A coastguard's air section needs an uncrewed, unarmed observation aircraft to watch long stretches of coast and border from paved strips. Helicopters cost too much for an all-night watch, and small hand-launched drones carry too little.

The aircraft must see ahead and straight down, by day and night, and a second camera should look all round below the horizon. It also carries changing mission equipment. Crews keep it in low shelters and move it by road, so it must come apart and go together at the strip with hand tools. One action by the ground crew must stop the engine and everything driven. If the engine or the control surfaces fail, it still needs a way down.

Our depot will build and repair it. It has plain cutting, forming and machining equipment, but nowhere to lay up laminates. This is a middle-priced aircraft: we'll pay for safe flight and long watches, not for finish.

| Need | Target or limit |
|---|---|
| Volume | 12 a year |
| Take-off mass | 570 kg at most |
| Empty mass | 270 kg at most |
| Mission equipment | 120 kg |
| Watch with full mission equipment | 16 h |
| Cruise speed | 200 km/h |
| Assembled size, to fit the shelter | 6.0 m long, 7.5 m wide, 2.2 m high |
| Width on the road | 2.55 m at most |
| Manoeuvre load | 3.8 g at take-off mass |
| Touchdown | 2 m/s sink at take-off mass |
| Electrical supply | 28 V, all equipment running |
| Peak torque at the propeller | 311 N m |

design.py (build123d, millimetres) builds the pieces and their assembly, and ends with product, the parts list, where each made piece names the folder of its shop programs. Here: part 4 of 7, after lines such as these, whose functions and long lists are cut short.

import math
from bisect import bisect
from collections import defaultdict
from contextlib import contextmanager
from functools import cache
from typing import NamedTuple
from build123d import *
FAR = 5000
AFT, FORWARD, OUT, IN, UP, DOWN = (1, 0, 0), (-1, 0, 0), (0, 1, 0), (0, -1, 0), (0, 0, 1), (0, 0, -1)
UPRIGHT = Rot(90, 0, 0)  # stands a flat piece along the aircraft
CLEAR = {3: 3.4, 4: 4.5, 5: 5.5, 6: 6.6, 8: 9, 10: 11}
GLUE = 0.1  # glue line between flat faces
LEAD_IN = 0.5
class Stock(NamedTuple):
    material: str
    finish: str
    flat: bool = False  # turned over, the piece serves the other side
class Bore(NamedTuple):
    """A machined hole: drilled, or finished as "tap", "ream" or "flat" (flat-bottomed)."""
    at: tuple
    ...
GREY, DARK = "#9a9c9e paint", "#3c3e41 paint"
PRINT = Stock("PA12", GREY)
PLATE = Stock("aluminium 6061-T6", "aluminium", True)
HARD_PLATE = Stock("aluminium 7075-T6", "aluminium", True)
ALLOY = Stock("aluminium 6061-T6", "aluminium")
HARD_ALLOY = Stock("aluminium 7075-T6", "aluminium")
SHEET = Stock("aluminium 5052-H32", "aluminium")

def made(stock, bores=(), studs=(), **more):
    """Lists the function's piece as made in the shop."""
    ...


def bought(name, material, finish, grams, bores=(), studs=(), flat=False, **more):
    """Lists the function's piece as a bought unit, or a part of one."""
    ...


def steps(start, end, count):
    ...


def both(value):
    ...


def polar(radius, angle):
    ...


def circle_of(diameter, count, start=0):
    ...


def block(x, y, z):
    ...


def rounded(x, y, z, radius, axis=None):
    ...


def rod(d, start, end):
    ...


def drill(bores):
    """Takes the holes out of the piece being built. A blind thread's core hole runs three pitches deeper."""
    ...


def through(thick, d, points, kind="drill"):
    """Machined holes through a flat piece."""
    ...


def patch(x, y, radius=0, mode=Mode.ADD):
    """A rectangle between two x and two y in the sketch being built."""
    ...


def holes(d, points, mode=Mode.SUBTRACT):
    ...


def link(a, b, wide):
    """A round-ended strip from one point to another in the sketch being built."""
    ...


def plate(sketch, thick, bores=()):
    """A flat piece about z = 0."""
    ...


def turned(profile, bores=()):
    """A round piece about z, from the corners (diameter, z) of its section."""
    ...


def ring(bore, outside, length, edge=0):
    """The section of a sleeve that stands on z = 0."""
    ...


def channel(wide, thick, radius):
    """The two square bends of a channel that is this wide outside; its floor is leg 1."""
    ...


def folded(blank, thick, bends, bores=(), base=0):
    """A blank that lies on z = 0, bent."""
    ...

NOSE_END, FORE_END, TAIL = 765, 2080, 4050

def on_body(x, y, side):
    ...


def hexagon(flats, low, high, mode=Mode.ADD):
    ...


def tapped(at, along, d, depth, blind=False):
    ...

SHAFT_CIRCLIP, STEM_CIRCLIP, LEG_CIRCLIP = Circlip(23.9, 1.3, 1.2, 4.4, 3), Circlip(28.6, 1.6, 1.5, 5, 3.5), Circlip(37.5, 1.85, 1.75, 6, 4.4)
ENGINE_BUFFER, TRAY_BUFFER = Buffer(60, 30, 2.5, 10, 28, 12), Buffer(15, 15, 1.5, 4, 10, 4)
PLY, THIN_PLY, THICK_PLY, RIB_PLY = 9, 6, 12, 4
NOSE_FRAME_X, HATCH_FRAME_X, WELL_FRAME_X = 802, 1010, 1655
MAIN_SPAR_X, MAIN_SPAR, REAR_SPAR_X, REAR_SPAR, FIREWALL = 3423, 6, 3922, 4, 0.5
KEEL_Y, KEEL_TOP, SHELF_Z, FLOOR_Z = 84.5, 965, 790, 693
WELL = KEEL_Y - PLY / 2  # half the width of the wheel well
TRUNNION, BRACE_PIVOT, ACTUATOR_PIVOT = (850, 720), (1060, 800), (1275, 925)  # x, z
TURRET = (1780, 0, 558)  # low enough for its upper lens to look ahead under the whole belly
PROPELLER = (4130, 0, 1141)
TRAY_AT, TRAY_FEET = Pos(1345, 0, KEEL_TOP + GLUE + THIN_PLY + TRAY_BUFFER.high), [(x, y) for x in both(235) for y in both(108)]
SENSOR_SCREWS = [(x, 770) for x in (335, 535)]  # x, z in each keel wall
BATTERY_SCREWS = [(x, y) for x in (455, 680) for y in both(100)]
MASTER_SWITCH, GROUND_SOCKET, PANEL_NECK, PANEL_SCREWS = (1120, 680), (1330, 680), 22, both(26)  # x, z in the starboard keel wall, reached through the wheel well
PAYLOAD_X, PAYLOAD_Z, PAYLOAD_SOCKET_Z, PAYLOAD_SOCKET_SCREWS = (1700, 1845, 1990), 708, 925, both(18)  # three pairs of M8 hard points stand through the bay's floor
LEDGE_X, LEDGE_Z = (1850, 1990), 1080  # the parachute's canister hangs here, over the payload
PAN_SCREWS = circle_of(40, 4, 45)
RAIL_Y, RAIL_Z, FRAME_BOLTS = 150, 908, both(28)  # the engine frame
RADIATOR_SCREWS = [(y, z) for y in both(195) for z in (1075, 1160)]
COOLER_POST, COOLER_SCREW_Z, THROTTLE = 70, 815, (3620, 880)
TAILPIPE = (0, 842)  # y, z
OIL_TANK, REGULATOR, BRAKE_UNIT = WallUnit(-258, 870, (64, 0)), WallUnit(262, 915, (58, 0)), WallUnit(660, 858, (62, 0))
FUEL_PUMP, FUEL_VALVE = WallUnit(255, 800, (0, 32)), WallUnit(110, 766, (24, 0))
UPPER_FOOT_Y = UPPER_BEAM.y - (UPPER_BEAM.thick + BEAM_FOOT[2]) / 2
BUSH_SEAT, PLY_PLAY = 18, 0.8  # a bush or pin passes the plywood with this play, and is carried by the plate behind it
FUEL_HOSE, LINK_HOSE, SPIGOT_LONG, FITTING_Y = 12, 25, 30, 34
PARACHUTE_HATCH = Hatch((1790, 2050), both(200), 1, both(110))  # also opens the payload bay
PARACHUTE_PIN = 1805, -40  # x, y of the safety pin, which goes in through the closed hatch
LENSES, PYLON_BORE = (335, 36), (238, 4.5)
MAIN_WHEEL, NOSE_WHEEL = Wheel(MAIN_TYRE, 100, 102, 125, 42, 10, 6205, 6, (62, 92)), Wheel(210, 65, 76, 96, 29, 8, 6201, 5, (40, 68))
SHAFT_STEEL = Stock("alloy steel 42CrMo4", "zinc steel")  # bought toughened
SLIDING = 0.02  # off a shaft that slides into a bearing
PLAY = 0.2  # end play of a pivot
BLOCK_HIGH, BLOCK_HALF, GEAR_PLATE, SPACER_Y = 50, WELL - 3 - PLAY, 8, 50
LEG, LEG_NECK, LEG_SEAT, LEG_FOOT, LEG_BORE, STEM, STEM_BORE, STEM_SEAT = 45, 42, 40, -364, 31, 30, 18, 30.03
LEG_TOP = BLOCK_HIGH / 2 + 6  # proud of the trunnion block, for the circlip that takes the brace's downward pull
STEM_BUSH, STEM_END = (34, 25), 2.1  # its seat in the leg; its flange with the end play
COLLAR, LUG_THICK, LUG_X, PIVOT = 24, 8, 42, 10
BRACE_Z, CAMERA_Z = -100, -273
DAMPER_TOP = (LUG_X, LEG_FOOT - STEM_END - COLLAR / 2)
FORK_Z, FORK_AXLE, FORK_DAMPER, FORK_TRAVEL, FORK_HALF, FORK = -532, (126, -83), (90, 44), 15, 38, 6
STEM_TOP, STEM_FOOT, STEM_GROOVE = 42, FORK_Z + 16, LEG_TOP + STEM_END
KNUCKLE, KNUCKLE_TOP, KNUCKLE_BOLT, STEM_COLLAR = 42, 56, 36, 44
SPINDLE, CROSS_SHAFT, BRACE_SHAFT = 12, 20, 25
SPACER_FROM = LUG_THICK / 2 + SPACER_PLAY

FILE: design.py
def leg_section():
    top, half, seat, step = LEG_TOP, BLOCK_HIGH / 2, LEG_SEAT + 0.08, BRACE_Z - COLLAR / 2  # the brace's collar bears on the step
    bush, deep = STEM_BUSH
    groove = [(d, half + z) for d, z in ((seat, 0), (LEG_CIRCLIP.groove, 0), (LEG_CIRCLIP.groove, LEG_CIRCLIP.slot), (seat, LEG_CIRCLIP.slot))]
    return [(bush + 1, LEG_FOOT), (LEG - 2, LEG_FOOT), (LEG, LEG_FOOT + 1), (LEG, step), (LEG_NECK, step), (LEG_NECK, -half), (seat, -half), *groove, (seat, top - 2), (seat - 1, top), (bush + 1, top),
            (bush, top - LEAD_IN), (bush, top - deep), (LEG_BORE, top - deep), (LEG_BORE, LEG_FOOT + deep), (bush, LEG_FOOT + deep), (bush, LEG_FOOT + LEAD_IN)]

@made(HARD_ALLOY._replace(finish="polished aluminium"))
def make_nose_leg():
    return turned(leg_section())


STEM_HOLES = [Bore((0, STEM / 2, DAMPER_TOP[1]), IN, 6, STEM), Bore((STEM / 2, 0, FORK_Z + KNUCKLE_BOLT), FORWARD, 6, STEM)]
STEM_DRIVE = 17, 18  # flats and depth of the hexagon that takes the steering servo's output


def stem_section():
    groove = [(d, STEM_GROOVE + z) for d, z in ((STEM, 0), (STEM_CIRCLIP.groove, 0), (STEM_CIRCLIP.groove, STEM_CIRCLIP.slot), (STEM, STEM_CIRCLIP.slot))]
    return [(STEM_BORE, STEM_FOOT), (STEM - 2, STEM_FOOT), (STEM, STEM_FOOT + 1), *groove, (STEM, STEM_TOP - 1), (STEM - 2, STEM_TOP), (STEM_BORE, STEM_TOP)]


@made(SHAFT_STEEL._replace(finish="chrome"))
def make_steering_stem():
    with BuildPart() as stem:
        add(turned(stem_section(), STEM_HOLES))
        hexagon(STEM_DRIVE[0], STEM_TOP - STEM_DRIVE[1], STEM_TOP, Mode.SUBTRACT)
    return stem.part


# The slip clutch spares the gears when a rut or a crabbed touchdown throws the wheel, and the geared drive damps its shimmy
STEERING = "steering servo 28 V 4 A, 50 N m rated, 100 N m peak, 60 deg/s, 100:1 strain-wave gear, slip clutch at 110 N m, output encoder, CAN, IP67"
STEERING_CASE, STEERING_POST, STEERING_PLATE, STEERING_OUTPUT, STEERING_SCREWS = (76, 85), 25, 5, 28, circle_of(60, 4, 45)
STEERING_Z = BLOCK_HIGH / 2 + STEERING_POST + STEERING_PLATE
STEERING_HOLES = [tapped((x, y, STEERING_Z), UP, 6, 12) for x, y in STEERING_SCREWS]
STEERING_SOCKET = (0, -STEERING_CASE[0] / 2 - 6, STEERING_Z + 40)


@bought(STEERING, "aluminium", "black anodised aluminium", 1150, STEERING_HOLES)
def make_steering_servo():
    (d, high), bore = STEERING_CASE, STEERING_OUTPUT + 0.1
    with BuildPart() as case:
        add(turned([(bore, 0), (d, 0), (d, high - 4), (d - 8, high), (0, high), (0, 14), (bore + 8, 14), (bore + 8, 7.9), (bore, 7.9)]).moved(Pos(0, 0, STEERING_Z)))
        add(rod(12, STEERING_SOCKET, (0, 0, STEERING_SOCKET[2])))
        drill(STEERING_HOLES)
    return case.part


@bought(STEERING, "stainless steel", "stainless steel", 150)
def make_steering_servo_output():
    collar = STEM_TOP + 0.3
    with BuildPart() as output:
        add(turned([(0, collar), (STEERING_OUTPUT, collar), (STEERING_OUTPUT, STEERING_Z + 8), (STEERING_OUTPUT + 8, STEERING_Z + 8), (STEERING_OUTPUT + 8, STEERING_Z + 13.9), (0, STEERING_Z + 13.9)]))
        hexagon(STEM_DRIVE[0] - 0.06, STEM_TOP - STEM_DRIVE[1] + 1, collar)
    return output.part


@made(PLATE)
def make_steering_servo_plate():
    with BuildSketch() as part:
        link((0, -SPACER_Y), (0, SPACER_Y), 24)
        Circle(STEERING_CASE[0] / 2)
        holes(STEERING_OUTPUT + 2, [(0, 0)])
        holes(CLEAR[6], STEERING_SCREWS + [(0, y) for y in both(SPACER_Y)])
    return plate(part.sketch, STEERING_PLATE)


@made(ALLOY)
def make_steering_post():
    return turned(ring(CLEAR[6], 18, STEERING_POST, 0.3))


LUG_PIVOT = [Bore((LUG_X, LUG_THICK / 2, 0), IN, PIVOT + 0.03, LUG_THICK, "ream")]
EAR, EAR_X, SLIT = 22, -39, 3
LEG_COLLAR_HOLES = LUG_PIVOT + [Bore((EAR_X, EAR / 2, 0), IN, CLEAR[6], (EAR - SLIT) / 2), tapped((EAR_X, -EAR / 2, 0), OUT, 6, (EAR - SLIT) / 2)]
STEM_COLLAR_HOLES = LUG_PIVOT + [Bore((0, STEM_COLLAR / 2, 0), IN, 6, STEM_COLLAR)]


def collar_lug():
    patch((0, LUG_X + 11), both(LUG_THICK / 2))


def leg_collar_plan():
    with BuildSketch() as plan:
        Circle(28)
        collar_lug()
        patch((EAR_X - 8, 0), both(EAR / 2))
        fillet(plan.vertices().filter_by_position(Axis.X, -30, 30), 3.2)
    return plan.sketch


def leg_collar(bore):
    with BuildSketch() as plan:
        add(leg_collar_plan())
        holes(bore, [(0, 0)])
        patch((-FAR, 0), both(SLIT / 2), mode=Mode.SUBTRACT)
    return plate(plan.sketch, COLLAR, LEG_COLLAR_HOLES)


@made(HARD_ALLOY, LEG_COLLAR_HOLES)
def make_brace_collar():
    return leg_collar(LEG_NECK)


@made(HARD_ALLOY, LEG_COLLAR_HOLES)
def make_camera_collar():
    return leg_collar(LEG)


@made(HARD_ALLOY)
def make_stem_collar():
    with BuildSketch() as plan:
        RectangleRounded(STEM_COLLAR, STEM_COLLAR, 12)
        collar_lug()
        fillet(plan.vertices().filter_by_position(Axis.Y, -5, 5).filter_by_position(Axis.X, 0, 30), 3.2)
        holes(STEM_SEAT, [(0, 0)])
    return plate(plan.sketch, COLLAR, STEM_COLLAR_HOLES)


KNUCKLE_WIDE = 2 * (FORK_HALF - PLAY - 3)
KNUCKLE_HOLES = [Bore((0, KNUCKLE_TOP, 0), IN, STEM_SEAT, KNUCKLE_TOP - (STEM_FOOT - FORK_Z), "flat"), Bore((KNUCKLE / 2, KNUCKLE_BOLT, 0), FORWARD, 6, KNUCKLE)]


@made(HARD_ALLOY._replace(flat=True))
def make_fork_knuckle():
    with BuildSketch() as side:
        patch(both(KNUCKLE / 2), (-KNUCKLE / 2, KNUCKLE_TOP))
        fillet(side.vertices().group_by(Axis.Y)[0], KNUCKLE / 2 - 2)
        holes(BUSH_SEAT, [(0, 0)])
    return plate(side.sketch, KNUCKLE_WIDE, KNUCKLE_HOLES)


@made(HARD_PLATE)
def make_fork_plate():
    with BuildSketch() as side:
        link((0, 0), FORK_AXLE, 38)
        link((0, 0), FORK_DAMPER, 26)
        link(FORK_AXLE, FORK_DAMPER, 16)
        holes(8.2, [(0, 0), FORK_AXLE, FORK_DAMPER])
    return plate(side.sketch, FORK)


def shaft_holes(half, d, depth):
    return [tapped((0, 0, side * half), (0, 0, -side), d, depth, blind=True) for side in both(1)]


def shaft_section(d, half):
    return [(0, -half), (d - 1, -half), (d, LEAD_IN - half), (d, half - LEAD_IN), (d - 1, half), (0, half)]


SPINDLE_HOLES, CROSS_SHAFT_HOLES = shaft_holes(FORK_HALF, 8, 16), shaft_holes(WELL, 10, 20)


@made(SHAFT_STEEL, SPINDLE_HOLES)
def make_fork_spindle():
    return turned(shaft_section(SPINDLE - SLIDING, FORK_HALF), SPINDLE_HOLES)


DAMPER_EYE = 16  # half its width


@made(ALLOY)
def make_fork_spacer():
    return turned(ring(SPINDLE + 0.2, 17, FORK_HALF - NOSE_WHEEL.half, 0.3))


@made(ALLOY)
def make_damper_spacer():
    return turned(ring(SPINDLE + 0.2, 16, FORK_HALF - DAMPER_EYE, 0.3))


@made(SHAFT_STEEL, CROSS_SHAFT_HOLES)
def make_cross_shaft():
    return turned(shaft_section(CROSS_SHAFT, WELL), CROSS_SHAFT_HOLES)


@made(ALLOY)
def make_cross_shaft_spacer():
    return turned(ring(CROSS_SHAFT + 1, CROSS_SHAFT + 5, WELL - SPACER_FROM))


SHAFT_PLATE = 4


@made(HARD_PLATE)
def make_cross_shaft_plate():
    """Spreads a cross shaft's load over the keel wall."""
    with BuildSketch() as disc:
        Circle(32)
        holes(10.2, [(0, 0)])
    return plate(disc.sketch, SHAFT_PLATE)


BRACE_PLATE = 6
BRACE_PLATE_HOLE, BRACE_GROOVE = through(BRACE_PLATE, BRACE_SHAFT + 0.03, [(0, 0)], "ream"), WELL + PLY + GLUE + BRACE_PLATE


def brace_shaft_section():
    """From the middle to one end."""
    end = round(BRACE_GROOVE + 5)
    groove = [(d, BRACE_GROOVE + z) for d, z in ((BRACE_SHAFT, 0), (SHAFT_CIRCLIP.groove, 0), (SHAFT_CIRCLIP.groove, SHAFT_CIRCLIP.slot), (BRACE_SHAFT, SHAFT_CIRCLIP.slot))]
    return [*groove, (BRACE_SHAFT, end - 1), (BRACE_SHAFT - 2, end), (0, end)]


@made(SHAFT_STEEL)
def make_brace_shaft():
    """Passes through both keel walls and lies in a reamed plate outside each."""
    half = brace_shaft_section()
    return turned([(d, -z) for d, z in reversed(half)] + half)


@made(HARD_PLATE)
def make_brace_shaft_plate():
    with BuildSketch() as disc:
        Circle(42)
    return plate(disc.sketch, BRACE_PLATE, BRACE_PLATE_HOLE)


@made(ALLOY)
def make_brace_shaft_spacer():
    return turned(ring(BRACE_SHAFT + 1, BRACE_SHAFT + 5, WELL - SPACER_FROM))


FORKED = LUG_THICK + 2 * PLAY


@made(Stock("phosphor bronze", "bronze"))
def make_pivot_bush():
    return turned(ring(6.1, PIVOT - 0.03, FORKED, 0.3))


def heading(start, end):
    return math.degrees(math.atan2(end[1] - start[1], end[0] - start[0]))


def along(start, end):
    """A place in the plane of symmetry at one point (x, z), whose x points to the other."""
    return Location((start[0], 0, start[1]), (0, -heading(start, end), 0))


def clevis(x, high=22):
    """A forked end round the origin, before its slot for a lug and its bush is cut; x runs over its length."""
    with BuildPart() as fork:
        add(rounded(x, both(10), both(high / 2), high / 2 - 2, Axis.Y))
        add(rod(6.1, (0, -10, 0), (0, 10, 0)), mode=Mode.SUBTRACT)
    return fork.part


DAMPER = "sealed oil damper with its own spring, 120 between eyes, stroke 26, 1.2 kN preload, 90 N/mm"
DAMPER_FOOT = (FORK_DAMPER[0], FORK_Z + FORK_DAMPER[1])
DAMPER_LONG = math.dist(DAMPER_TOP, DAMPER_FOOT)
DAMPER_STROKE = DAMPER_LONG - (Vector(FORK_DAMPER).rotate(Axis.Z, FORK_TRAVEL) + (0, FORK_Z) - DAMPER_TOP).length
DAMPER_CAN = (19, 78)


@bought(DAMPER, "steel", "black paint", 260)
def make_damper_body():
    with BuildPart() as body:
        add(clevis((-11, DAMPER_CAN[0] + 10)))
        add(block((-12, DAMPER_CAN[0]), both(FORKED / 2), both(12)), mode=Mode.SUBTRACT)
        add(rod(34, *[(x, 0, 0) for x in DAMPER_CAN]))
        add([rod(26.1, (DAMPER_CAN[0] + 12, 0, 0), (DAMPER_CAN[1] - 6, 0, 0)), rod(12.1, (50, 0, 0), (DAMPER_CAN[1], 0, 0))], mode=Mode.SUBTRACT)
    return body.part


@bought(DAMPER, "steel", "chrome", 110)
def make_damper_rod():
    stop = DAMPER_CAN[1] + DAMPER_STROKE
    with BuildPart() as piston:
        add([rod(26, (DAMPER_CAN[1] - 14, 0, 0), (DAMPER_CAN[1] - 6, 0, 0)), rod(12, (DAMPER_CAN[1] - 8, 0, 0), (stop, 0, 0)), rod(20, (stop, 0, 0), (DAMPER_LONG - 4, 0, 0))])
        add(rod(22, *[(DAMPER_LONG, y, 0) for y in both(DAMPER_EYE - PLAY)]))
        add(rod(SPINDLE + 0.06, *[(DAMPER_LONG, y, 0) for y in both(20)]), mode=Mode.SUBTRACT)
    return piston.part


# The down-lock: the knee stands 2.7 degrees past straight, with the crank's toe on a bush between the links, so that drag presses it onto this stop
BRACE_FOOT = (TRUNNION[0] + LUG_X, TRUNNION[1] + BRACE_Z)
CRANK, CRANK_ANGLE, ARM, ARM_ANGLE, LINK, LINK_STOP, TOE = 108, 228.5, 60, 168, 5, 30, 14
CRANK_KNEE, CRANK_ARM = polar(CRANK, CRANK_ANGLE), polar(ARM, ARM_ANGLE)
KNEE, ARM_PIN = (tuple(a + b for a, b in zip(BRACE_PIVOT, p)) for p in (CRANK_KNEE, CRANK_ARM))
CRANK_HOLES = through(LUG_THICK, PIVOT + 0.03, [CRANK_KNEE, CRANK_ARM], "ream") + through(LUG_THICK, BRACE_SHAFT + 0.03, [(0, 0)], "ream")
LINK_LONG = math.dist(KNEE, BRACE_FOOT)
LINK_PINS = 0, LINK_STOP, LINK_LONG
LINK_HOLES = through(LINK, 6, [(x, 0) for x in LINK_PINS])


def gear_stroke():
    """How far the actuator draws in until the leg lies level."""
    foot = TRUNNION[0] - BRACE_Z, TRUNNION[1] + LUG_X
    reach = math.dist(BRACE_PIVOT, foot)
    crank = heading(BRACE_PIVOT, foot) - math.degrees(math.acos((reach**2 + CRANK**2 - LINK_LONG**2) / (2 * reach * CRANK)))
    pin = [a + b for a, b in zip(BRACE_PIVOT, polar(ARM, crank + ARM_ANGLE - CRANK_ANGLE))]
    return round(math.dist(ACTUATOR_PIVOT, ARM_PIN) - math.dist(ACTUATOR_PIVOT, pin), 1)


@made(HARD_PLATE)
def make_brace_crank():
    with BuildSketch() as crank:
        link((0, 0), CRANK_KNEE, 24)
        link((0, 0), CRANK_ARM, 20)
        Circle(22)
        with Locations(Location(CRANK_KNEE, heading(KNEE, BRACE_FOOT))):
            Polygon((-40, -PIVOT / 2), (0, -PIVOT / 2 - TOE), (LINK_STOP + 7, -PIVOT / 2 - TOE / 2), (LINK_STOP + 7, -PIVOT / 2), align=None)
    return plate(crank.sketch, LUG_THICK, CRANK_HOLES)


@made(HARD_PLATE)
def make_brace_link():
    with BuildSketch() as strip:
        link((0, 0), (LINK_LONG, 0), 20)
    return plate(strip.sketch, LINK, LINK_HOLES)


ACTUATOR = "electric screw actuator 28 V 4 A, 1500 N rated, 2000 N peak, 12 mm/s, stroke 100, self-locking to 2500 N, with two limit switches and CAN"
ACTUATOR_LONG, ACTUATOR_TUBE, ACTUATOR_SOCKET = math.dist(ACTUATOR_PIVOT, ARM_PIN), (16, 157), (10, 0, 36)


@bought(ACTUATOR, "aluminium", "aluminium", 780)
def make_actuator_housing():
    with BuildPart() as housing:
        add(rounded((-17, 40), both(LUG_THICK / 2), both(17), 15, Axis.Y))
        add(rounded((ACTUATOR_TUBE[0], 48), both(20), (-18, 56), 16, Axis.X))
        add([rod(30, *[(x, 0, 0) for x in ACTUATOR_TUBE]), rod(36, (20, 0, 36), (110, 0, 36)), rod(12, ACTUATOR_SOCKET, (20, 0, 36))])
        add([rod(20.1, (22, 0, 0), (ACTUATOR_TUBE[1], 0, 0)), rod(CROSS_SHAFT + 0.1, (0, -10, 0), (0, 10, 0))], mode=Mode.SUBTRACT)
    return housing.part


@bought(ACTUATOR, "stainless steel", "stainless steel", 170)
def make_actuator_rod():
    with BuildPart() as ram:
        add(clevis((-42, 10), 20).moved(Pos(ACTUATOR_LONG, 0, 0)))
        add(rod(20, (ACTUATOR_LONG - 172, 0, 0), (ACTUATOR_LONG - 34, 0, 0)))
        add(block((ACTUATOR_LONG - 34, FAR), both(FORKED / 2), both(12)), mode=Mode.SUBTRACT)
    return ram.part


TAXI_CAMERA_HOLES = [tapped((LUG_X, -LUG_THICK / 2, 0), IN, 10, 10), tapped((98, 0, -23), UP, 6, 10)]


@bought("forward-looking day camera 28 V 3 W in a sealed case, with clevis foot", "aluminium", "black anodised aluminium", 320, TAXI_CAMERA_HOLES)
def make_taxi_camera():
    with BuildPart() as camera:
        add(rounded((58, 106), both(23), both(23), 5, Axis.X))
        add([rod(32, (100, 0, 0), (114, 0, 0)), rod(10, (68, 0, 0), (68, 0, 29))])
        add(rounded((LUG_X - 10, 70), (-LUG_THICK / 2 - 10, LUG_THICK / 2 + 6), both(11), 8, Axis.Y))
        add([block((0, 56), both(LUG_THICK / 2), both(12)), rod(10.2, (LUG_X, 0, 0), (LUG_X, 12, 0)), rod(24, (111, 0, 0), (114, 0, 0))], mode=Mode.SUBTRACT)
        drill(TAXI_CAMERA_HOLES)
    return camera.part


@bought("LED landing lamp 28 V 10 W, M6 stud", "aluminium", "chrome", 70, studs=[tapped((0, 0, 0), UP, 6, 8)])
def make_landing_lamp():
    with BuildPart() as lamp:
        add(turned([(0, -18), (16, -16), (30, -4), (36, 14), (32, 16), (0, 19)]).moved(Location((0, 0, -27), (0, 90, 0))))
        add([rod(12, (0, 0, -20), (0, 0, 0)), rod(6, (0, 0, 0), (0, 0, 8))])
    return lamp.part


# ---------------------------------------------------------------- engine, measured from its propeller flange
ENGINE = "flat-four four-stroke petrol aero motor, 73.5 kW (100 hp) at 5800 rpm, 2.43:1 gearbox, 28 V starter and 1 kW generator"
HUB_HALF, EXTENSION, FLANGE, SPIGOT, FLANGE_BOLTS = 30, 40, 100, 47, circle_of(75, 6, 30)
ENGINE_AT = Pos(PROPELLER) * Pos(-HUB_HALF - EXTENSION, 0, 0)
PROPELLER_AT = Plane(PROPELLER, x_dir=UP, z_dir=AFT).location * Rot(0, 0, 4)
CRANK_Z, CYLINDERS = -72, [(-265, -1), (-395, -1), (-285, 1), (-415, 1)]
RAIL, RAIL_WALL, END_PLATE, MOUNT_BAR = 25, 2, 4, 5
BAR_TOP = RAIL_Z + RAIL / 2 + MOUNT_BAR
FOOT_X, FOOT_Y, FOOT_Z, FOOT = (-505, -182), 118, BAR_TOP + ENGINE_BUFFER.high - PROPELLER[2], 12
CARBURETTOR, EXHAUST_Y, EXHAUST_Z, SILENCER_X = (-505, 190, 28), 226, CRANK_Z - 62, 3715


@bought(ENGINE, "cast aluminium", "#55575a paint", 57000)
def make_engine():
    with BuildPart() as engine:
        add(rounded((-480, -150), both(76), (CRANK_Z - 104, CRANK_Z + 84), 34, Axis.X))  # crankcase
        add(turned([(0, -160), (156, -160), (150, -100), (84, -44), (84, -24), (0, -24)]).moved(Rot(0, 90, 0)))  # gearbox
        add([rod(124, (-160, 0, CRANK_Z), (-92, 0, CRANK_Z)), rod(176, (-548, 0, CRANK_Z), (-470, 0, CRANK_Z))])  # its pinion, and the generator
        add([rod(70, (-590, 0, CRANK_Z - 40), (-540, 0, CRANK_Z - 40)), rod(62, (-575, 52, CRANK_Z + 88), (-440, 52, CRANK_Z + 88))])  # water pump, starter
        add([rod(76, (-330, 0, CRANK_Z + 70), (-330, 0, 72)), rod(70, (-135, -118, CRANK_Z), (-135, 0, CRANK_Z))])  # expansion tank, oil filter
        fins = [(d, y) for k in range(7) for d, y in ((92, 84 + 15 * k), (118, 84 + 15 * k), (118, 89 + 15 * k), (92, 89 + 15 * k))]
        barrel = turned([(0, 60), (92, 60), *fins, (92, 192), (0, 192)])
        for x, side in CYLINDERS:
            add(barrel.moved(Location((x, 0, CRANK_Z), (-90 * side, 0, 0))))
            add(rounded((x - 58, x + 58), (side * 190, side * 262), (CRANK_Z - 56, CRANK_Z + 56), 14, Axis.Y))  # head
            add(rounded((x - 46, x + 46), (side * 240, side * 286), (CRANK_Z - 38, CRANK_Z + 38), 12))  # rocker cover
            add(rod(42, (x, side * EXHAUST_Y, EXHAUST_Z), (x, side * EXHAUST_Y, CRANK_Z)))
            add(rod(30, (x, side * 214, CRANK_Z), (x, side * 192, CARBURETTOR[2])))  # intake
        for side in both(1):
            x, y, z = CARBURETTOR[0], side * CARBURETTOR[1], CARBURETTOR[2]
            add([rod(40, (x, y, z), (-245, y, z)), rod(62, (x, y, z - 52), (x, y, z + 46)), rod(78, (x - 92, y, z), (x - 26, y, z))])  # manifold, carburettor, air filter
        for x in FOOT_X:
            add(rounded((x - 20, x + 20), both(FOOT_Y + 20), (FOOT_Z, FOOT_Z + FOOT), 16, Axis.Z))
            add(block((x - 18, x + 18), both(50), (FOOT_Z, CRANK_Z)))
        drill([Bore((x, y, FOOT_Z + FOOT), DOWN, CLEAR[10], FOOT) for x in FOOT_X for y in both(FOOT_Y)])
        add([rod(35.1, (-80, 0, 0), (0, 0, 0)), rod(50.1, (-80, 0, 0), (-59.9, 0, 0))], mode=Mode.SUBTRACT)
    return engine.part


FLANGE_HOLES = [tapped((x, y, 0), DOWN, 8, 12) for x, y in FLANGE_BOLTS]


@bought(ENGINE, "steel", "steel", 2000, FLANGE_HOLES)
def make_engine_shaft():
    return turned([(0, -79.9), (50, -79.9), (50, -60), (35, -60), (35, -12), (FLANGE, -12), (FLANGE, 0), (SPIGOT - 0.03, 0), (SPIGOT - 0.03, 6), (SPIGOT - 2, 7), (0, 7)], FLANGE_HOLES)


STEEL = Stock("structural steel S355", "black paint")
RAIL_X = MAIN_SPAR_X + MAIN_SPAR / 2 + FIREWALL + END_PLATE, REAR_SPAR_X - REAR_SPAR / 2 - END_PLATE


@made(STEEL)
def make_engine_rail():
    with BuildPart() as rail:
        with BuildSketch(Plane.YZ):
            RectangleRounded(RAIL, RAIL, 2 * RAIL_WALL)
            RectangleRounded(RAIL - 2 * RAIL_WALL, RAIL - 2 * RAIL_WALL, RAIL_WALL, mode=Mode.SUBTRACT)
        extrude(amount=RAIL_X[1] - RAIL_X[0])
    return rail.part


@made(STEEL._replace(flat=True))
def make_rail_end_plate():
    with BuildSketch() as part:
        RectangleRounded(82, 38, 8)
        holes(CLEAR[8], [(x, 0) for x in FRAME_BOLTS])
        holes(6, [(0, 0)])  # vents the rail
    return plate(part.sketch, END_PLATE)


def cross_bar(wide, thread):
    with BuildSketch() as bar:
        RectangleRounded(wide, 2 * RAIL_Y + 10, 4)
        holes(CLEAR[thread], [(0, y) for y in both(FOOT_Y)])
    return plate(bar.sketch, MOUNT_BAR)


@made(STEEL._replace(flat=True))
def make_mount_bar():
    return cross_bar(ENGINE_BUFFER.d, ENGINE_BUFFER.thread)


@made(STEEL._replace(flat=True))
def make_silencer_bar():
    return cross_bar(25, 8)


SILENCER_AT = Pos(SILENCER_X, 0, TAILPIPE[1] - 6)
SILENCER_HOLES = [tapped((0, y, BAR_TOP - MOUNT_BAR - SILENCER_AT.position.Z), DOWN, 8, 16) for y in both(FOOT_Y)]


@bought("stainless silencer in an insulating jacket, with tailpipe and four lagged header pipes, each with a bellows for 6 mm of engine movement", "stainless steel", "stainless steel", 4300, SILENCER_HOLES)
def make_silencer():
    with BuildPart() as silencer:
        add(rounded(both(46), both(EXHAUST_Y + 30), both(46), 44, Axis.Y))
        add([rod(20, b.at, (0, b.at[1], 0)) for b in SILENCER_HOLES] + [rod(38, (0, 0, 6), (TAIL - SILENCER_X, 0, 6))])
        add(rod(35, (60, 0, 6), (TAIL - SILENCER_X, 0, 6)), mode=Mode.SUBTRACT)
        for x, side in CYLINDERS:
            port = (SILENCER_AT.inverse() * ENGINE_AT * Pos(x, side * EXHAUST_Y, EXHAUST_Z - 0.5)).position
            path = Edge.make_spline([(math.copysign(20, port.X), port.Y, 0), port], tangents=[(port.X / 150, 0, 1), UP])
            add(Solid.sweep(Wire.make_circle(15, Plane(path @ 0, z_dir=path % 0)), path))
            add([rod(40, path @ share - (path % share) * 2, path @ share + (path % share) * 2) for share in steps(0.55, 0.8, 4)])
        drill(SILENCER_HOLES)
    return silencer.part


OIL_TANK_X, VALVE_INLET, VALVE_OUTLET, VALVE_SOCKET = 66, (-22, 0, 0), (48, 0, 0), (20, 0, 55)


@bought("dry-sump oil tank 2 L with bracket and level cap", "stainless steel", "stainless steel", 1100)
def make_oil_tank():
    with BuildPart() as tank:
        add(turned([(0, -88), (90, -88), (112, -74), (112, 74), (90, 86), (36, 86), (36, 98), (0, 98)]).moved(Pos(OIL_TANK_X, 0, 0)))
        add([OIL_TANK.foot(), block((0, 24), both(34), both(15)), rod(16, (OIL_TANK_X, -62, -50), (OIL_TANK_X, 62, -50))])
    return tank.part


@bought("electric fuel pump 28 V 1.5 A, 0.3 bar, with drainable strainer", "steel", "zinc steel", 520)
def make_fuel_pump():
    with BuildPart() as pump:
        add([FUEL_PUMP.foot(), block((0, 20), both(34), both(12)), rod(46, (38, -44, 0), (38, 44, 0)), rod(12, (38, -56, 0), (38, 0, 0))])
        add([rod(12, (38, 24, 0), (72, 24, 0)), rod(10, (38, -24, 0), (68, -24, 0))])
    return pump.part


@bought("solenoid fuel shut-off valve 28 V 0.4 A, closed without current, with a steel bulkhead stub", "stainless steel", "stainless steel", 240)
def make_fuel_valve():
    with BuildPart() as valve:
        add([FUEL_VALVE.foot(), block((0, 36), both(13), both(11)), rod(FUEL_HOSE, VALVE_INLET, VALVE_OUTLET), rod(24, (VALVE_SOCKET[0], 0, 0), VALVE_SOCKET)])
    return valve.part


STARTER_STUDS = [(16, y, 46) for y in (-35, -15)]  # from the relay, and the engine's earth


@bought("rectifier regulator 28 V 40 A with starter relay, ignition stop relay, sensor inputs and CAN", "aluminium", "aluminium", 650)
def make_engine_regulator():
    with BuildPart() as unit:
        add([REGULATOR.foot(), block((0, 32), both(50), both(36))])
        add([block((30, 44), (y - 1.5, y + 1.5), (0, 36)) for y in steps(-45, 45, 9)] + [rod(14, (30, y, -20), (40, y, -20)) for y in (-30, 0, 30)])
        add([rod(14, at, (*at[:2], 0)) for at in STARTER_STUDS])
    return unit.part


RADIATOR_AT = Pos(MAIN_SPAR_X - MAIN_SPAR / 2, 0, 1118)
RADIATOR_HOLES = [tapped((0, y, z - RADIATOR_AT.position.Z), FORWARD, 6, 12) for y, z in RADIATOR_SCREWS]
RADIATOR_PORTS = (12, -130, 48), (12, 120, 10)
COOLANT_BORE, COOLANT_HOSE = 25, 32  # moulded silicone hose, inside and outside


@bought("coolant radiator, core 360 x 140 x 34", "aluminium", "black paint", 1100, RADIATOR_HOLES)
def make_radiator():
    with BuildPart() as radiator:
        add(rounded((-34, 0), both(212), both(72), 8, Axis.X))
        add([block((-34, -31), both(178), (z - 3, z + 3)) for z in steps(-60, 60, 12)], mode=Mode.SUBTRACT)
        add([rod(COOLANT_BORE, (-10, *port[1:]), port) for port in RADIATOR_PORTS])
        drill(RADIATOR_HOLES)
    return radiator.part


DUCT, DUCT_X, DUCT_WIDE, DUCT_Z = 1.5, (3730, 3930), 420, 716
DUCT_BENDS = channel(DUCT_WIDE, DUCT, 6)
DUCT_AT = Location((DUCT_X[0], 0, DUCT_Z), (0, 0, -90))
COOLER_X, COOLER_HIGH, DUCT_SCREWS, DUCT_SCREW_Z = (REAR_SPAR_X - REAR_SPAR / 2 - 56, REAR_SPAR_X - REAR_SPAR / 2), (DUCT_Z + 8, 772), (3876, 3908), 748
COOLER_HOLES = [tapped((x, side * (DUCT_WIDE / 2 - DUCT), DUCT_SCREW_Z), (0, -side, 0), 4, 8) for x in DUCT_SCREWS for side in both(1)] + [tapped((COOLER_X[1], y, COOLER_SCREW_Z), FORWARD, 6, 12) for y in both(COOLER_POST)]


def duct_blank():
    bend = DUCT_BENDS[1]
    rise = bend.x + bend.allowance(DUCT) - bend.radius - DUCT - DUCT_Z  # from a height on the aircraft to a place on the blank
    rim = [(rise + on_body(x, DUCT_WIDE / 2 - DUCT, -1).position.Z - 1, x - DUCT_X[0]) for x in DUCT_X]
    with BuildSketch() as blank:
        Polygon(*rim, *[(-x, y) for x, y in reversed(rim)], align=None)
        holes(CLEAR[4], [(side * (rise + DUCT_SCREW_Z), x - DUCT_X[0]) for x in DUCT_SCREWS for side in both(1)])
    return blank.sketch


@made(SHEET._replace(finish=GREY), inside="black paint")
def make_cooler_duct():
    return folded(duct_blank(), DUCT, DUCT_BENDS, base=1)


@bought("oil cooler, core 400 x 48 x 56, ports in its two hangers", "aluminium", "black paint", 900, COOLER_HOLES)
def make_oil_cooler():
    with BuildPart() as cooler:
        add(block(COOLER_X, both(DUCT_WIDE / 2 - DUCT), COOLER_HIGH))
        add([block((COOLER_X[0], COOLER_X[0] + 3), both(190), (z - 2, z + 2)) for z in steps(730, 766, 5)], mode=Mode.SUBTRACT)
        add([rounded((COOLER_X[1] - 18, COOLER_X[1]), (y - 9, y + 9), (COOLER_HIGH[0], 828), 3, Axis.Z) for y in both(COOLER_POST)])
        drill(COOLER_HOLES)
    return cooler.part


# ---------------------------------------------------------------- propeller
BLADES, PROPELLER_RADIUS, PROPELLER_PITCH, ROOT, ROOT_COLLAR, HUB_ARM = 3, 800, 1740, 40, (42, 52), 88
HUB_BOLTS = [tuple(Vector(72, y).rotate(Axis.Z, 120 * k))[:2] for k in range(BLADES) for y in both(29)]
HUB_HOLES = [Bore((x, y, 0), UP, d, HUB_HALF) for d, points in ((8.2, FLANGE_BOLTS), (CLEAR[6], HUB_BOLTS)) for x, y in points]
HUB_SLIT = 1  # between the halves, which clamp the blades at their pitch
COLLAR_POCKET, POCKET_ROUND = ((ROOT_COLLAR[0] - 3, ROOT_COLLAR[1] + 0.1), both(28), 25), 3.5
EXTENSION_HOLES = [Bore((x, y, EXTENSION), DOWN, 8.2, EXTENSION) for x, y in FLANGE_BOLTS]
# radius, chord, thickness
BLADE_ROWS = [(HUB_ARM + 14, ROOT, ROOT), (150, 62, 34), (230, 108, 24), (340, 134, 17), (480, 126, 12), (620, 100, 8), (740, 68, 5), (PROPELLER_RADIUS, 40, 3)]


def extension_section():
    spigot = SPIGOT - 0.03
    return [(SPIGOT + 1, 0), (FLANGE - 1, 0), (FLANGE, 0.5), (FLANGE, EXTENSION - 0.5), (FLANGE - 1, EXTENSION), (spigot, EXTENSION), (spigot, EXTENSION + 45), (spigot - 2, EXTENSION + 46),
            (39, EXTENSION + 46), (38, EXTENSION + 45.5), (38, 9), (SPIGOT, 9), (SPIGOT, LEAD_IN)]


@made(HARD_ALLOY._replace(finish="black anodised aluminium"))
def make_propeller_extension():
    return turned(extension_section(), EXTENSION_HOLES)


def hub_plan():
    with BuildSketch() as plan:
        with PolarLocations(0, BLADES):
            patch((0, HUB_ARM), both(39), 8)
        Circle(FLANGE / 2)
        fillet(plan.vertices().filter_by(lambda v: math.hypot(v.X, v.Y) < FLANGE / 2 + 1), 8)
    return plan.sketch


@made(HARD_ALLOY._replace(finish="dark grey anodised aluminium"))
def make_propeller_hub_half():
    with BuildPart() as hub:
        extrude(hub_plan().moved(Pos(0, 0, HUB_SLIT / 2)), HUB_HALF - HUB_SLIT / 2, dir=UP)
        with PolarLocations(0, BLADES):
            add(rounded(*COLLAR_POCKET[:2], (0, COLLAR_POCKET[2]), POCKET_ROUND, Axis.Z), mode=Mode.SUBTRACT)
            add(rod(ROOT, (ROOT_COLLAR[1] - 1, 0, 0), (HUB_ARM, 0, 0)), mode=Mode.SUBTRACT)
        drill([Bore((0, 0, 0), UP, SPIGOT, HUB_HALF), *HUB_HOLES])
    return hub.part


@bought("carbon propeller blade for 1.6 m, ground-adjustable, 40 mm root with collar, pusher", "carbon laminate", "white paint", 750)
def make_propeller_blade():
    rings = []
    for radius, chord, thick in BLADE_ROWS:
        angle = math.degrees(math.atan(PROPELLER_PITCH / (2 * math.pi * max(radius, 200))))
        rings.append(Wire.make_ellipse(chord / 2, thick / 2, Plane.YZ).moved(Location((radius, 0, 0), (-angle, 0, 0))))
    with BuildPart() as blade:
        add(Solid.make_loft(rings))
        add([rod(ROOT, (ROOT_COLLAR[0], 0, 0), (BLADE_ROWS[0][0], 0, 0)), rod(ROOT + 8, *[(x, 0, 0) for x in ROOT_COLLAR])])
    return blade.part


# ---------------------------------------------------------------- camera turret, measured from the middle of its ball
BALL_RADIUS, BALL_HALF, BALL_WALL, CHEEK, YOKE_NECK, YOKE_ROOF = 52, 30, 2.5, 31, 92, 91
PAN_CASE, PAN_ROTOR = (60, 18), (56, 10)
PAN_TOP = FLOOR_Z - THIN_PLY / 2 - TURRET[2]
YOKE_TOP = PAN_TOP - PAN_CASE[1] - 0.5 - PAN_ROTOR[1]
PAN_MOTOR = "geared gimbal motor 28 V 0.5 A, 0.6 N m, 90 deg/s, with encoder, ring bearings and a slip ring of 12 ways and one coaxial"
TILT_MOTOR, TILT_BEARING = "geared gimbal motor 28 V 0.3 A, 0.25 N m, 90 deg/s, with encoder and ring bearings", "slip ring of 12 ways and one coaxial, with ball bearing, 30 mm"
YOKE_SCREWS, CHEEK_SCREWS, CORE_SCREWS, ARM_SCREWS = circle_of(36, 4, 45), both(9), both(19), both(14)
PAN_CASE_HOLES = [tapped((x, y, PAN_TOP), DOWN, 4, 8) for x, y in PAN_SCREWS]
PAN_ROTOR_HOLES = [tapped((x, y, YOKE_TOP), UP, 3, 6) for x, y in YOKE_SCREWS]
TILT_CASE, TILT_DEEP, CORE_HALF = 30, 12, 23
TILT_CASE_HOLES = [tapped((x, CHEEK + TILT_DEEP, 0), IN, 3, 7) for x in CHEEK_SCREWS]
CORE_HOLES = [tapped((x, side * CORE_HALF, 0), (0, -side, 0), 3, 6) for x in CORE_SCREWS for side in both(1)]
ARM_SCREW_Z = (YOKE_ROOF + YOKE_TOP) / 2


@bought(PAN_MOTOR, "aluminium", "black anodised aluminium", 110, PAN_CASE_HOLES)
def make_pan_motor():
    low = PAN_TOP - PAN_CASE[1]
    return turned([(20.1, low), (PAN_CASE[0], low), (PAN_CASE[0], PAN_TOP), (14, PAN_TOP), (14, PAN_TOP + 16), (0, PAN_TOP + 16), (0, low + 12), (26.1, low + 12), (26.1, low + 6), (20.1, low + 6)], PAN_CASE_HOLES)


@bought(PAN_MOTOR, "aluminium", "black anodised aluminium", 60, PAN_ROTOR_HOLES)
def make_pan_motor_output():
    top, low = YOKE_TOP + PAN_ROTOR[1], PAN_TOP - PAN_CASE[1]
    return turned([(0, YOKE_TOP), (PAN_ROTOR[0], YOKE_TOP), (PAN_ROTOR[0], top), (20, top), (20, low + 6.1), (26, low + 6.1), (26, low + 11.9), (0, low + 11.9)], PAN_ROTOR_HOLES)


def tilt_case():
    with BuildPart() as case:
        add(rod(TILT_CASE, (0, CHEEK, 0), (0, CHEEK + TILT_DEEP, 0)))
        add([rod(10.1, (0, CHEEK, 0), (0, CHEEK + 6, 0)), rod(14.1, (0, CHEEK + 2.9, 0), (0, CHEEK + 6, 0))], mode=Mode.SUBTRACT)
        drill(TILT_CASE_HOLES)
    return case.part


def tilt_key(play):
    """The flatted end by which a tilt unit holds the ball."""
    return rod(10 + play, (0, CORE_HALF + 0.5 - 5 * play, 0), (0, BALL_HALF, 0)) & block(both(6), (0, FAR), both(3.5 + play / 2))


def tilt_output():
    with BuildPart() as output:
        add([tilt_key(0), rod(10, (0, BALL_HALF, 0), (0, CHEEK + 4, 0)), rod(14, (0, CHEEK + 3, 0), (0, CHEEK + 5.9, 0))])
    return output.part


@bought(TILT_MOTOR, "aluminium", "black anodised aluminium", 38, TILT_CASE_HOLES)
def make_tilt_motor():
    return tilt_case()


@bought(TILT_MOTOR, "steel", "steel", 8)
def make_tilt_motor_output():
    return tilt_output()


@bought(TILT_BEARING, "aluminium", "aluminium", 20, TILT_CASE_HOLES)
def make_tilt_slip_ring():
    return tilt_case()


@bought(TILT_BEARING, "steel", "steel", 8)
def make_tilt_slip_ring_shaft():
    return tilt_output() - rod(4, (0, 0, 0), (0, CHEEK + 2, 0))  # hollow for the camera's lead


def yoke(y):
    """The fork round the ball, between two planes."""
    with BuildPart() as fork:
        Sphere(BALL_RADIUS)
        add(rod(YOKE_NECK, (0, 0, 0), (0, 0, YOKE_TOP)))
        add(block(both(FAR), both(CHEEK), (-FAR, YOKE_ROOF)), mode=Mode.SUBTRACT)
        add(block(both(FAR), y, both(FAR)), mode=Mode.INTERSECT)
        add(rod(TILT_CASE + 0.4, *[(0, y, 0) for y in both(CHEEK + TILT_DEEP)]), mode=Mode.SUBTRACT)
        add([block(both(2.5), both(CHEEK + 5), (0, YOKE_ROOF + 5)), rod(14, (0, 0, 0), (0, 0, YOKE_TOP))], mode=Mode.SUBTRACT)  # cable way
        drill([Bore((x, side * BALL_RADIUS, 0), (0, -side, 0), d, depth) for x in CHEEK_SCREWS for side in both(1) for d, depth in ((CLEAR[3], 12), (6.4, 6))])
        drill([Bore((x, y, YOKE_ROOF), UP, d, depth) for x, y in YOKE_SCREWS for d, depth in ((CLEAR[3], 14), (6.4, 4.5))])
        drill([Bore((x, start, ARM_SCREW_Z), OUT, d, depth) for x in ARM_SCREWS for start, d, depth in ((-BALL_RADIUS, 6.2, 15), (-BALL_RADIUS, 3.2, BALL_RADIUS - CHEEK), (-CHEEK, 2.3, 12))])
    return fork.part


@made(PRINT)
def make_turret_yoke():
    return yoke((-CHEEK, FAR))


@made(PRINT)
def make_turret_arm():
    return yoke((-FAR, -CHEEK))


LENS = 40


@made(PRINT)
def make_camera_shell():
    with BuildPart() as half:
        Sphere(BALL_RADIUS - 1)
        add(block(both(FAR), (0, BALL_HALF), both(FAR)), mode=Mode.INTERSECT)
        add(Solid.make_sphere(BALL_RADIUS - 1 - BALL_WALL) & block(both(FAR), (-1, CORE_HALF), both(FAR)), mode=Mode.SUBTRACT)
        add([tilt_key(0.2), rod(LENS + 0.6, (0, 0, 0), (-BALL_RADIUS, 0, 0))], mode=Mode.SUBTRACT)
        drill([Bore((x, BALL_HALF, 0), IN, d, depth) for x in CORE_SCREWS for d, depth in ((CLEAR[3], 8), (6.4, 4))])
    return half.part


@bought("day and thermal camera core 28 V 6 W", "aluminium and glass", "black glass", 210, CORE_HOLES)
def make_camera_core():
    with BuildPart() as core:
        add([rounded(both(28), both(CORE_HALF), both(21), 4, Axis.Y), rod(LENS, (0, 0, 0), (-46, 0, 0))])
        add([rod(d, (-44, 0, z), (-46, 0, z)) for d, z in ((20, 7), (12, -11))], mode=Mode.SUBTRACT)
        drill(CORE_HOLES)
    return core.part


# ---------------------------------------------------------------- equipment
SHELF_TOP = SHELF_Z + GLUE + PLY
SENSOR_X, BATTERY_X, BATTERY_WIDE, BATTERY_HIGH = (290, 570), (390, 722), 175, 125
SENSOR_PLUG = (SENSOR_X[1] + 8, 20, 670)  # video; its twin on the port side takes the power
SENSOR_HOLES = [tapped((x, side * WELL, z), (0, -side, 0), 6, 12) for x, z in SENSOR_SCREWS for side in both(1)]
BATTERY_HOLES = [tapped((x, y, SHELF_TOP), UP, 6, 12) for x, y in BATTERY_SCREWS]
BATTERY_POSTS = [(BATTERY_X[1] + 4, y, SHELF_TOP + BATTERY_HIGH - 20) for y in both(55)]


@bought("downward day and cooled thermal camera pack 28 V 60 W, with recorder", "aluminium", "black anodised aluminium", 9500, SENSOR_HOLES)
def make_sensor_pack():
    with BuildPart() as pack:
        add(rounded(SENSOR_X, both(WELL - 4), (640, SHELF_Z + GLUE), 8, Axis.Z))
        add([block((x - 12, x + 12), both(WELL), (z - 12, SHELF_Z)) for x, z in SENSOR_SCREWS])
        add([rod(46, (LENSES[0], y, 620), (LENSES[0], y, 650)) for y in both(LENSES[1])] + [rod(16, (SENSOR_PLUG[0], y, SENSOR_PLUG[2]), (500, y, SENSOR_PLUG[2])) for y in both(SENSOR_PLUG[1])])
        drill(SENSOR_HOLES)
    return pack.part

# The battery carries the glide from the ceiling in the cold; it stands in the nose, where it also balances the engine.
@bought("sealed lead aircraft battery 24 V 26 Ah in a case with slow 60 A fuse and tapped feet", "lead and ABS", "black plastic", 19000, BATTERY_HOLES)
def make_battery():
    with BuildPart() as battery:
        add(rounded(BATTERY_X, both(BATTERY_WIDE / 2), (SHELF_TOP, SHELF_TOP + BATTERY_HIGH), 10, Axis.Z))
        add([rounded((x - 14, x + 14), (0, 1.1 * y), (SHELF_TOP, SHELF_TOP + 12), 4, Axis.Z) for x, y in BATTERY_SCREWS])
        add([rod(14, post, Vector(post) - (20, 0, 0)) for post in BATTERY_POSTS])
        drill(BATTERY_HOLES)
    return battery.part


PARACHUTE_X, PARACHUTE_HALF, PARACHUTE_Z, PARACHUTE_EAR = (1814, 2026), 178, (883, 1105), 6  # it lifts out between the lugs of its hatch
PARACHUTE_SOCKET = (PARACHUTE_X[0] - 8, 0, 1000)
RELEASE_LOOP, RELEASE_AERIAL = ((PARACHUTE_X[0] - 8, y, 1000) for y in (32, 70))  # sockets of the stop loop and of the receiver's aerial


@bought("recovery parachute for 570 kg in a canister with 2.5 kN ejector spring, three-legged bridle, 8 x 140 safety pin, and a release unit with its own battery, coded UHF receiver and a stop contact that opens before the ejector is freed", "nylon and aluminium", "#b4541e plastic", 14150)
def make_parachute():
    with BuildPart() as pack:
        add(rounded(PARACHUTE_X, both(PARACHUTE_HALF), PARACHUTE_Z, 30, Axis.X))
        add([rounded((x - 14, x + 14), both(PARACHUTE_HATCH.y[1]), (LEDGE_Z, LEDGE_Z + PARACHUTE_EAR), 4, Axis.Z) for x in LEDGE_X])
        add([rod(14, at, Vector(at) + (20, 0, 0)) for at in (PARACHUTE_SOCKET, RELEASE_LOOP, RELEASE_AERIAL)])
        add(block((PARACHUTE_PIN[0] - 9, PARACHUTE_X[0] + 2), [PARACHUTE_PIN[1] + y for y in both(9)], (1030, 1060)))  # takes the safety pin
        drill([Bore((x, y, LEDGE_Z), UP, CLEAR[8], PARACHUTE_EAR) for x in LEDGE_X for y in both(UPPER_FOOT_Y)] + [Bore((*PARACHUTE_PIN, 1060), DOWN, 8.2, 31)])
    return pack.part


PAYLOAD_SOCKET_AT, PAYLOAD_GLAND = Pos(WELL_FRAME_X + PLY / 2, 0, PAYLOAD_SOCKET_Z), (16, 32, 0)
PAYLOAD_SOCKET_HOLES = [tapped((0, y, 0), AFT, 4, 8) for y in PAYLOAD_SOCKET_SCREWS]


@bought("box-mounted circular socket, 4 ways of 13 A and one coaxial, with two glands", "aluminium", "black anodised aluminium", 70, PAYLOAD_SOCKET_HOLES)
def make_payload_socket():
    x, y, _ = PAYLOAD_GLAND
    with BuildPart() as socket:
        add([rounded((0, 28), both(26), both(16), 3, Axis.X), rod(22, (20, 0, 0), (40, 0, 0)), rod(12, (x, -y, 0), PAYLOAD_GLAND)])
        add(rod(16, (30, 0, 0), (40, 0, 0)), mode=Mode.SUBTRACT)
        drill(PAYLOAD_SOCKET_HOLES)
    return socket.part


MASTER = "battery master switch 32 V 200 A, quarter turn with a detent at each end"
MASTER_AT, GROUND_AT = (Pos(x, WELL + PLY, z) * UPRIGHT for x, z in (MASTER_SWITCH, GROUND_SOCKET))
PANEL_HOLES, PANEL_STUDS, PANEL_FACE = [tapped((x, 0, 0), DOWN, 5, 12) for x in PANEL_SCREWS], [(x, 0, -42) for x in both(14)], 16


def panel_unit(high, recess):
    """A case behind the keel wall, with two studs on its back and a neck that stands into the well."""
    with BuildPart() as unit:
        add([rounded(both(34), both(high / 2), (-32, 0), 6, Axis.Z), rod(PANEL_NECK, (0, 0, 0), (0, 0, PANEL_FACE))] + [rod(12, at, (at[0], 0, -20)) for at in PANEL_STUDS])
        add(recess, mode=Mode.SUBTRACT)
        drill(PANEL_HOLES)
    return unit.part


def key_stem(play):
    return [rod(10 + play, (0, 0, 0), (0, 0, PANEL_FACE + 4)), rod(14 + play, (0, 0, -4 - play), (0, 0, play))]


@bought(MASTER, "plastic", "black plastic", 190, PANEL_HOLES)
def make_master_switch():
    return panel_unit(48, key_stem(0.1))


@bought(MASTER, "plastic", "#b01818 plastic", 10)
def make_master_switch_key():
    with BuildPart() as key:
        add([*key_stem(0), rounded(both(10), both(2.5), (PANEL_FACE + 1, PANEL_FACE + 20), 2)])
    return key.part


@bought("two-pole ground power socket 28 V 50 A", "plastic", "black plastic", 90, PANEL_HOLES)
def make_ground_socket():
    return panel_unit(32, [rod(d, (x, 0, 0), (x, 0, PANEL_FACE)) for x, d in ((-5, 6), (5, 5))])


class Unit(NamedTuple):
    """A box on the tray, with its sockets in a row on each end, and any for video on its starboard side."""
    at: tuple
    size: tuple
    sockets: tuple
    video: tuple = ()

    def screws(self):
        return [(self.at[0] + x, self.at[1] + y) for x in both(self.size[0] / 2 - 10) for y in both(self.size[1] / 2 - 10)]

    def bores(self):
        return [tapped((x - self.at[0], y - self.at[1], 0), UP, 4, 8) for x, y in self.screws()]

    def socket(self, end, k):
        return TRAY_AT * Pos(self.at[0] + end * (self.size[0] / 2 + 6), self.at[1] + self.sockets[k], TRAY + self.size[2] / 2)

    def box(self):
        long, wide, high = self.size
        with BuildPart() as unit:
            add(rounded(both(long / 2), both(wide / 2), (0, high), 5, Axis.Z))
            add([rod(13, *[(x, y, high / 2) for x in both(long / 2 + 6)]) for y in self.sockets] + [rod(9, (x, 0, high / 2), (x, wide / 2 + 6, high / 2)) for x in self.video])
            drill(self.bores())
        return unit.part


TRAY, TRAY_LONG, TRAY_WIDE, TRAY_RIM = 1.5, 500, 256, 14
TRAY_BENDS = channel(TRAY_WIDE, TRAY, 2)
AUTOPILOT, RADIO, CONTACTOR = Unit((-110, -56), (130, 110, 50), (-38, -13, 13, 38)), Unit((-110, 66), (130, 84, 44), (-27, -9, 9, 27), (-45, -20, 5, 30)), Unit((130, 78), (64, 56, 46), (-14, 14))
BOARD_AT, BOARD_SIZE, BOARD_CORNER, BOARD, VOLTS = (125, -45), (170, 110), 3, 1.6, 28
BOARD_HOLES = [(x, y) for x in (-80, 0, 80) for y in both(50)]
BOARD_INLET, BOARD_LOOP, BOARD_ROW, BOARD_PITCH = -76, -30, 35, 20  # the plugs of battery and contactor; the rows of outlets
# starboard and port row from the front: name, running current, fuse; the first two of each row bypass the contactor
OUTLETS = {1: [("radio", 1.8, 3), ("stop loop", 0.2, 2), ("starboard elevator", 1, 5), ("gear actuator", 4, 7.5), ("engine bay", 2.9, 5), ("starboard brake", 3, 5), ("starboard wing", 3.1, 10)],
           -1: [("autopilot", 0.5, 2), ("sensor pack", 5.2, 7.5), ("port elevator", 1, 5), ("nose leg", 4.5, 7.5), ("turret", 1, 2), ("port brake", 3, 5), ("port wing", 3.1, 10)]}
OUTLET_AT = {name: (BOARD_PITCH * (k - 3), side * BOARD_ROW) for side, row in OUTLETS.items() for k, (name, _, _) in enumerate(row)}
STANDOFFS = [(BOARD_AT[0] + x, BOARD_AT[1] + y) for x, y in BOARD_HOLES]


def tray_blank():
    bend = TRAY_BENDS[1]
    with BuildSketch() as blank:
        patch(both(bend.x + bend.allowance(TRAY) + TRAY_RIM), both(TRAY_LONG / 2), 4)
        holes(CLEAR[4], [(-y, x) for x, y in TRAY_FEET + AUTOPILOT.screws() + RADIO.screws() + CONTACTOR.screws()])
    return blank.sketch


TRAY_HOLES = [Bore((-y, x, TRAY), DOWN, 4.2, TRAY) for x, y in STANDOFFS]


@made(SHEET)
def make_equipment_tray():
    return folded(tray_blank(), TRAY, TRAY_BENDS, TRAY_HOLES, base=1)


@bought("autopilot 28 V 12 W with inertial unit, satellite receiver, air-data sensors and two CAN buses", "aluminium", "black anodised aluminium", 900, AUTOPILOT.bores())
def make_autopilot():
    return AUTOPILOT.box()


@bought("command and video radio 28 V 45 W, with an encoder for five coaxial video inputs, one of which also feeds its camera", "aluminium", "aluminium", 800, RADIO.bores())
def make_radio():
    return RADIO.box()


@bought("sealed contactor 28 V 80 A with auxiliary contact, coil 0.2 A with suppressor", "plastic", "black plastic", 260, CONTACTOR.bores())
def make_contactor():
    return CONTACTOR.box()


@made(Stock("FR4", "green"))
def make_power_board():
    with BuildPart() as board:
        with BuildSketch():
            RectangleRounded(*BOARD_SIZE, BOARD_CORNER)
            holes(3.2, BOARD_HOLES)
        extrude(amount=BOARD)
    return board.part


# ---------------------------------------------------------------- how copies are placed, joined and ordered
# Every metal screw and nut that has no nylon insert is set with medium thread lock
PLACES, BODIES, STEPS = defaultdict(list), defaultdict(list, airframe=[]), [[]]
JOINS, JOINTS, LOOPS, DRIVES, STOPS, CABLES = [], [], [], [], [], []
SIDES = {1: "starboard ", -1: "port ", 0: ""}
TO_OUT, TO_IN, TO_AFT, TO_FORWARD = Rot(-90, 0, 0), Rot(90, 0, 0), Rot(0, 90, 0), Rot(0, -90, 0)  # turn a piece's z that way


def join(kind, copy, *others):
    JOINS.extend([copy, other, kind] for other in others)
